Kick-off: heat sink for the three-phase inverter

Our inverter line needs a finned, fan-cooled heat sink for its IGBT power stage. The modules screw to one flat face and the inverter's fan blows air through the other side. We will build 2,000 a year.

**Heat.** The stage loses up to 1,500 W. The fan delivers 500 m³/h at up to 40 °C. Evenly loaded, the sink may have at most 0.03 K/W to inlet air. With all the loss in the three IGBT modules, no point of the face may pass 110 °C.

**Room.** Coordinates are in mm from the centre of the module face: x across, y along the air flow, z away from the modules. The sink has 610 in x and 335 in y. A flat duct panel bears on it at z = 100 ±1. The cabinet offers nothing to close the two sides of the air path. Mass: 17 kg at most.

**Threads, fixed by modules, busbar and brackets.** Each phase, at x offsets of −170, 0 and 170, has:
- IGBT module, 122 × 62: four M5 on 50 (x) × 110 (y) about (38, −7)
- four thyristor modules, 93 × 20: two M5, 80 apart in y, about (−67, ±75) and (−27, ±75)
- thermal switch: two M3, 25 apart in x, about (−47, 0)
- busbar post: M6 at (38, 108)

Further posts: M6 at y −110, x −174, −89, −4 and 81. Chassis brackets: M5 at x ±266, y −140, −98 and 120, and at (0, −140).

M5 and M6 screws reach 8 to 10 mm and take 6 N m. The modules need a face flat to 0.05 mm in any 100 mm, Rz 10 µm or less.

**Use.** The cooling air is dusty and sometimes damp, and must not reach the live side. Air channels must be at least 5 mm wide, so that service can blow them out. All metal must be earthed through a bracket screw. Handling must leave no permanent bend: 250 N inward on top of either side, 40 N sideways on any fin.

## Design

**What the heat asks for**

At 1,500 W, 0.03 K/W allows a mean rise of 45 K. The air takes part of that: 500 m³/h carries about 158 W/K, so it warms by 9.5 K, or 4.7 K on average. That leaves about 40 K between metal and air. With a film coefficient near 18 W/m²K and a fin efficiency of 0.8, I need 1,500 / (40 × 18 × 0.8), about 2.6 m². The second heat case is harsher. With all the loss under three IGBT baseplates, much of the fin field lies beside the heat rather than behind it, so I want clearly more area than the even case needs, and a base that conducts well sideways.

Aluminium 6063 conducts at about 200 W/mK. Copper would spread the heat better, but at 3.3 times the density the same shape would weigh close to 50 kg against a limit of 17.

**Outline and base**

The brackets set the plan size. Their threads at x = ±266 need metal outside them, and the sides of the air path have to stand there too, so I make the sink 550 mm wide. The holes at y = −140 lead to a length of 300 mm, which leaves 7.5 mm from thread to end face. Using all 335 mm of the room would take the mass from 14.7 to about 16.4 kg for area I don't need.

The screws settle the base thickness. They reach 10 mm, so I thread the M5 and M6 holes 11.5 mm deep and drill 1.6 mm further for the tap: 13.1 mm in all. A 15 mm base leaves 1.9 mm of metal behind these holes, and dusty air can't get through. A 12 mm base would be pierced. At 6 N m an M5 screw pulls about 6,000 N. Over the shortest reach of 8 mm that is 6,000 / (π × 5 × 8 × 0.75), or 64 MPa of shear, against roughly 98 MPa at which 6063-T6 yields in shear.

**Fins: one metal with the base**

The panel stands at 100 mm. I stop the fins 1 mm short of it, so that it never rests on them, which makes them 84 mm high. Thickness comes from handling. A push at a fin's end corner spreads along the root over about the fin's own height, so the stress is 6F/t². At 40 N a 1 mm fin would see 240 MPa and stay bent, since the yield is 170 MPa. At 1.5 mm it is 107 MPa.

For the gap I take 5.8 mm, which leaves something over the 5 mm minimum for fins that stand slightly off true. That is a pitch of 7.3 mm and 72 fins, 519.8 mm across, so every module has fins behind it. Fin sides, channel floors and side walls add up to 3.8 m². Half as many fins would give about 2.0 m² and, even at the same film coefficient, 0.038 K/W, which fails.

How to make them is the main choice. Two extruded halves welded in the middle are the obvious route. But the gaps are 14.5 times as deep as they are wide, and the extruder open to me needs fins of 2.7 mm for that. At the same gap, 61 such fins fit and the sink grows to about 18.5 kg, over the limit. With 52 of them it stays just under, but the area drops to 2.8 m², which leaves little for the second heat case. Fins glued into grooves lose little heat in the joint. But a 3 mm groove would cut into the screw holes, so the base would have to grow to 18 mm, about 1 kg more, and each of 72 glue lines would have to be trusted as an earth path.

I choose skiving. A blade raises each fin from a thick flat bar and leaves it attached. Heat and earth current then cross no joint. In return the process wants plain plates at one pitch across the whole bar, and that is all these fins are.

**Closing the sides**

The skiving blade leaves no thick wall at the ends of the row, and the cabinet closes nothing there. The outermost fin can't do the job: 250 N at its corner would give 667 MPa. A 3 mm wall would come to 167 MPa, right at yield. At 5 mm it is 60 MPa at the corner and about 30 MPa in mid-length, where the load spreads both ways. So each side gets a separate wall, 5 mm thick and 88 mm high, sawn from extruded flat in the same alloy.

Screwing the walls on would leave a seam to seal and contacts to keep clean for earthing. I weld them by friction stirring, from outside. Each wall stands in a rebate of the base, 5 mm wide and 3 mm deep. The ledge at z = 12 sets the wall's height, the shoulder behind it backs the tool, and the wall's outer face is flush with the base so that the tool's shoulder runs on level metal. The weld goes through the full wall thickness and over the whole ledge, so no slit stays open inside. The end channels are 10.1 mm wide and take a spacer that holds the wall upright during welding.

**Why the module face comes last**

Welding pulls the base out of flat, and 0.05 mm in 100 won't survive it. I leave stock on the module face and do everything precise at the end:

1. Saw and mill the bar in the soft T4 state, skive the fins, square both ends and cut the rebates.
2. Clamp and weld each wall, running on and off over tabs that are then sawn away.
3. Age the whole sink to T6, which also brings back strength in the welds.
4. Face the module side, then drill, chamfer and tap all 56 holes in the same clamping: 43 M5, 7 M6 and 6 M3.
5. Comb the fins straight, deburr, wash and anodise to 10 µm with the module face and threads masked.

The masking matters because the anodic film insulates: the earth screw needs bare threads, and under the modules the film would add a little thermal resistance. The thread mouths have a 0.2 mm chamfer and the face a 0.3 mm edge break, so that no burr holds a module off. The fixture for step 4 has to support the base between the fins, with blades in some of the channels. I accept that tooling as the price of a flat face. There are no bought parts in the sink.

**Check against the brief**

- *Volume, 2,000 a year:* the route suits it; cycle times are to be tested on a pilot batch.
- *0.03 K/W:* 1 / (18 × 0.8 × 3.8) plus 0.003 for the warming air gives 0.021 K/W, a mean rise of 32 K. To be tested.
- *110 °C with all heat in the IGBTs:* I estimate about 100 °C. This is the least certain figure; to be tested.
- *Room:* met, 550 × 300 mm in 610 × 335.
- *Panel at 100 ±1 mm, sides closed:* met as drawn; the wall tops stand at 100 mm, and the facing cut in step 4 has to hold that height within the 1 mm.
- *Mass:* met. About 5.44 million mm³ at 2.7 g/cm³ is 14.7 kg.
- *Thread positions and depth:* met as drawn.
- *Flatness and roughness:* specified at 0.05 mm in 100 and Rz 10; to be tested on each sink.
- *No air to the live side:* met at the holes, with 1.9 mm behind the deepest; the tightness of the welds is to be tested. Still open where the wall tops meet the panel metal to metal: the model has no seal there yet. A gasket strip must be added, and its thickness agreed with the buyer.
- *Channels of 5 mm:* met as drawn, 5.8 mm between fins. Two neighbours may lean together by 0.8 mm in all; whether combing holds that is to be gauged on the pilot batch.
- *Earthing:* one metal throughout and bare threads; continuity to be tested.
- *250 N on a side, 40 N on a fin:* the fin meets it by hand calculation, at 107 MPa against a yield of 170 MPa. The wall reaches 60 MPa, but its weld carries the same load and is to be tested on cut samples.
- *Damp air:* anodised; to be tested.

Some weak spots remain. The six bracket threads at the ends lie only 1.5 mm inside the rebate face, beside the welds, which is why they are tapped after ageing. The 1 mm over the fin tips lets about 1.5 % of the flow area bypass the channels, and the wide end channels take more air than they use well. A knock well above 40 N will bend a fin, and it will have to be combed straight.

design.py (build123d, millimetres) builds the pieces and their assembly, and ends with product, the parts list, where each made piece names the folder of its shop programs. Its other words: joins: how the copies of a body hold; order: each copy with the way it comes from, and how far; part_of: the larger machine; carries: the load of its use; yearly: how many are made in a year; spec: the ratings, loads, sizes and flows of such a product.

FILE: design.py
"""Heat sink for a three-phase IGBT stage: a base with 72 fins of its own metal and two stir-welded end walls."""
from build123d import *


ALLOY = "aluminium 6063-T6"  # skived and welded in T4, then aged
FINISH = "anodised aluminium"  # the module face and its threads are masked and stay bright
ANODISE_UM = 10  # clear, on the finished sink

# Base
WIDTH = 550  # across the fins
LENGTH = 300  # along the air flow
HEIGHT = 100
BASE_T = 15
EDGE_BREAK = 0.3  # round the module face
FLATNESS, ROUGHNESS_RZ = 0.05, 10  # of the module face: mm in any 100, and micrometres

# Fins: too thin and deep for an extrusion die, so they are skived from the base
FIN_COUNT = 72
FIN_T = 1.5  # its rounded tip and the bend at its root are drawn square
FIN_PITCH = 7.3
TIP_RELIEF = 1  # a bench or duct panel bears on the walls and clears the fins
FIN_H = HEIGHT - TIP_RELIEF - BASE_T

# End walls: the skiving blade leaves none standing, so each is welded into a square rebate
WALL_T = 5
WALL_EDGE_R = 0.5
WALL_X = (WIDTH - WALL_T) / 2
REBATE = 3
SEAM_Z = BASE_T - REBATE
WALL_H = HEIGHT - SEAM_Z

# Module face: each phase has seats for an IGBT module, two pairs of thyristor modules and a thermal switch;
PHASE_PITCH = 170
PHASES = (-PHASE_PITCH, 0, PHASE_PITCH)
IGBT_X, IGBT_Y = 38, -7
IGBT_SPAN_X, IGBT_SPAN_Y = 50, 110  # sink 17: the standard 122 x 62 module, 17 high, on M5
THYRISTOR_X, THYRISTOR_Y = IGBT_X - PHASE_PITCH / 2, 75
THYRISTOR_PITCH = 40
THYRISTOR_SPAN = 80  # sink 20: the standard 93 x 20 module, on M5; the posts leave no room for the 34 wide one
SWITCH_SPAN = 25
POST_X, POST_FRONT_Y, POST_BACK_Y = -174, -110, 108  # for insulators to 20 across flats, 12 or more from a module
FRONT_POSTS = 4  # with the three at the back they carry one laminated busbar over all phases
RIM_X, RIM_Y = 266, (-140, -98, 120)  # chassis brackets and earth lug

THREAD_PITCH = {3: 0.5, 5: 0.8, 6: 1}  # ISO metric coarse M3, M5 and M6
THREAD_DEPTH = {3: 6, 5: 11.5, 6: 11.5}  # all M5 and M6 take a screw that reaches 10, at 6 N m
DRILL_PAST = 1.6  # flat-bottomed, so that the holes stay blind under the channels
MOUTH_CHAMFER = 0.2
TAP_DRILL = {d: d - pitch for d, pitch in THREAD_PITCH.items()}

IGBT_SEATS = [(IGBT_X + p, IGBT_Y) for p in PHASES]
THYRISTOR_SEATS = [(THYRISTOR_X + p + i * THYRISTOR_PITCH / 2, j * THYRISTOR_Y)
                   for j in (-1, 1) for p in PHASES for i in (-1, 1)]
IGBT_HOLES = [(x + i * IGBT_SPAN_X / 2, y + j * IGBT_SPAN_Y / 2)
              for x, y in IGBT_SEATS for i in (-1, 1) for j in (-1, 1)]
THYRISTOR_HOLES = [(x, y + j * THYRISTOR_SPAN / 2) for x, y in THYRISTOR_SEATS for j in (-1, 1)]
SWITCH_HOLES = [(THYRISTOR_X + p + i * SWITCH_SPAN / 2, 0) for p in PHASES for i in (-1, 1)]
POST_HOLES = ([(POST_X + i * PHASE_PITCH / 2, POST_FRONT_Y) for i in range(FRONT_POSTS)]
              + [(x, POST_BACK_Y) for x, _ in IGBT_SEATS])
RIM_HOLES = [(i * RIM_X, y) for i in (-1, 1) for y in RIM_Y] + [(0, RIM_Y[0])]
HOLES = {3: SWITCH_HOLES, 5: IGBT_HOLES + THYRISTOR_HOLES + RIM_HOLES, 6: POST_HOLES}


def make_finned_base():
    with BuildPart() as base:
        with BuildSketch(Plane.XZ):
            Rectangle(WIDTH, BASE_T, align=(Align.CENTER, Align.MIN))
            with Locations((0, BASE_T)), GridLocations(FIN_PITCH, 0, FIN_COUNT, 1):
                Rectangle(FIN_T, FIN_H, align=(Align.CENTER, Align.MIN))
            with Locations((-WALL_X, SEAM_Z), (WALL_X, SEAM_Z)):
                Rectangle(WALL_T, REBATE, align=(Align.CENTER, Align.MIN), mode=Mode.SUBTRACT)
        extrude(amount=LENGTH / 2, both=True)
        chamfer(base.faces().sort_by(Axis.Z)[0].edges(), EDGE_BREAK)
        for d, places in HOLES.items():
            with Locations([Location((x, y, 0), (180, 0, 0)) for x, y in places]):
                Hole(TAP_DRILL[d] / 2, THREAD_DEPTH[d] + DRILL_PAST)
                CounterSinkHole(d / 2, d / 2 + MOUTH_CHAMFER, THREAD_DEPTH[d], counter_sink_angle=90)
    return base.part


def make_end_wall():
    with BuildPart() as wall:
        with BuildSketch(Plane.XZ) as section:
            Rectangle(WALL_T, WALL_H, align=(Align.CENTER, Align.MIN))
            fillet(section.vertices().group_by(Axis.Y)[-1], WALL_EDGE_R)
        extrude(amount=LENGTH / 2, both=True)
    return wall.part


if __name__ == "__main__":
    end_wall = make_end_wall()
    assembly = Compound(children=[
        Location((0, 0, 0)) * make_finned_base(),  # Finned base-1
        Location((-WALL_X, 0, SEAM_Z)) * end_wall,  # End wall-1
        Location((WALL_X, 0, SEAM_Z)) * end_wall,  # End wall-2
    ])

product = {
    "name": "IGBT heat sink",
    "yearly": 2000,
    "part_of": "three-phase inverter",
    "pieces": {
        "Finned base": {"folder": "finned_base", "material": ALLOY, "finish": FINISH},
        "End wall": {"folder": "end_wall", "material": ALLOY, "finish": FINISH},
    },
    # stirred from outside, through the whole wall and over the whole ledge, with a spacer in the end channel;
    # each weld starts and ends on clamped tabs, which are sawn off
    "joins": [["End wall-1", "Finned base-1", "stir"], ["End wall-2", "Finned base-1", "stir"]],
    "order": [
        # once welded, the sink is aged, faced, tapped and anodised as one
        {"put": ["Finned base-1"]},
        {"put": ["End wall-1"], "from": [-1, 0, 0], "travel": 30},
        {"put": ["End wall-2"], "from": [1, 0, 0], "travel": 30},
    ],
    "carries": [{"on": ["Finned base-1"], "newtons": 100}],
    "spec": {
        "size": [WIDTH, LENGTH, HEIGHT],
        "grams": 14700,
        "watts_lost": 1500,
        "cooling": "AF",  # forced air, 500 m3/h from the inverter's fan
        "loads": [{"on": "End wall-2", "newtons": 250, "way": [-1, 0, 0], "at": [WIDTH / 2, 0, HEIGHT]}],  # a hand
        "mates": [*[["Finned base-1", "sink 17", [x, y, 0], [0, 0, -1]] for x, y in IGBT_SEATS],
                  *[["Finned base-1", "sink 20", [x, y, 0], [0, 0, -1]] for x, y in THYRISTOR_SEATS[1:]]],
    },
}
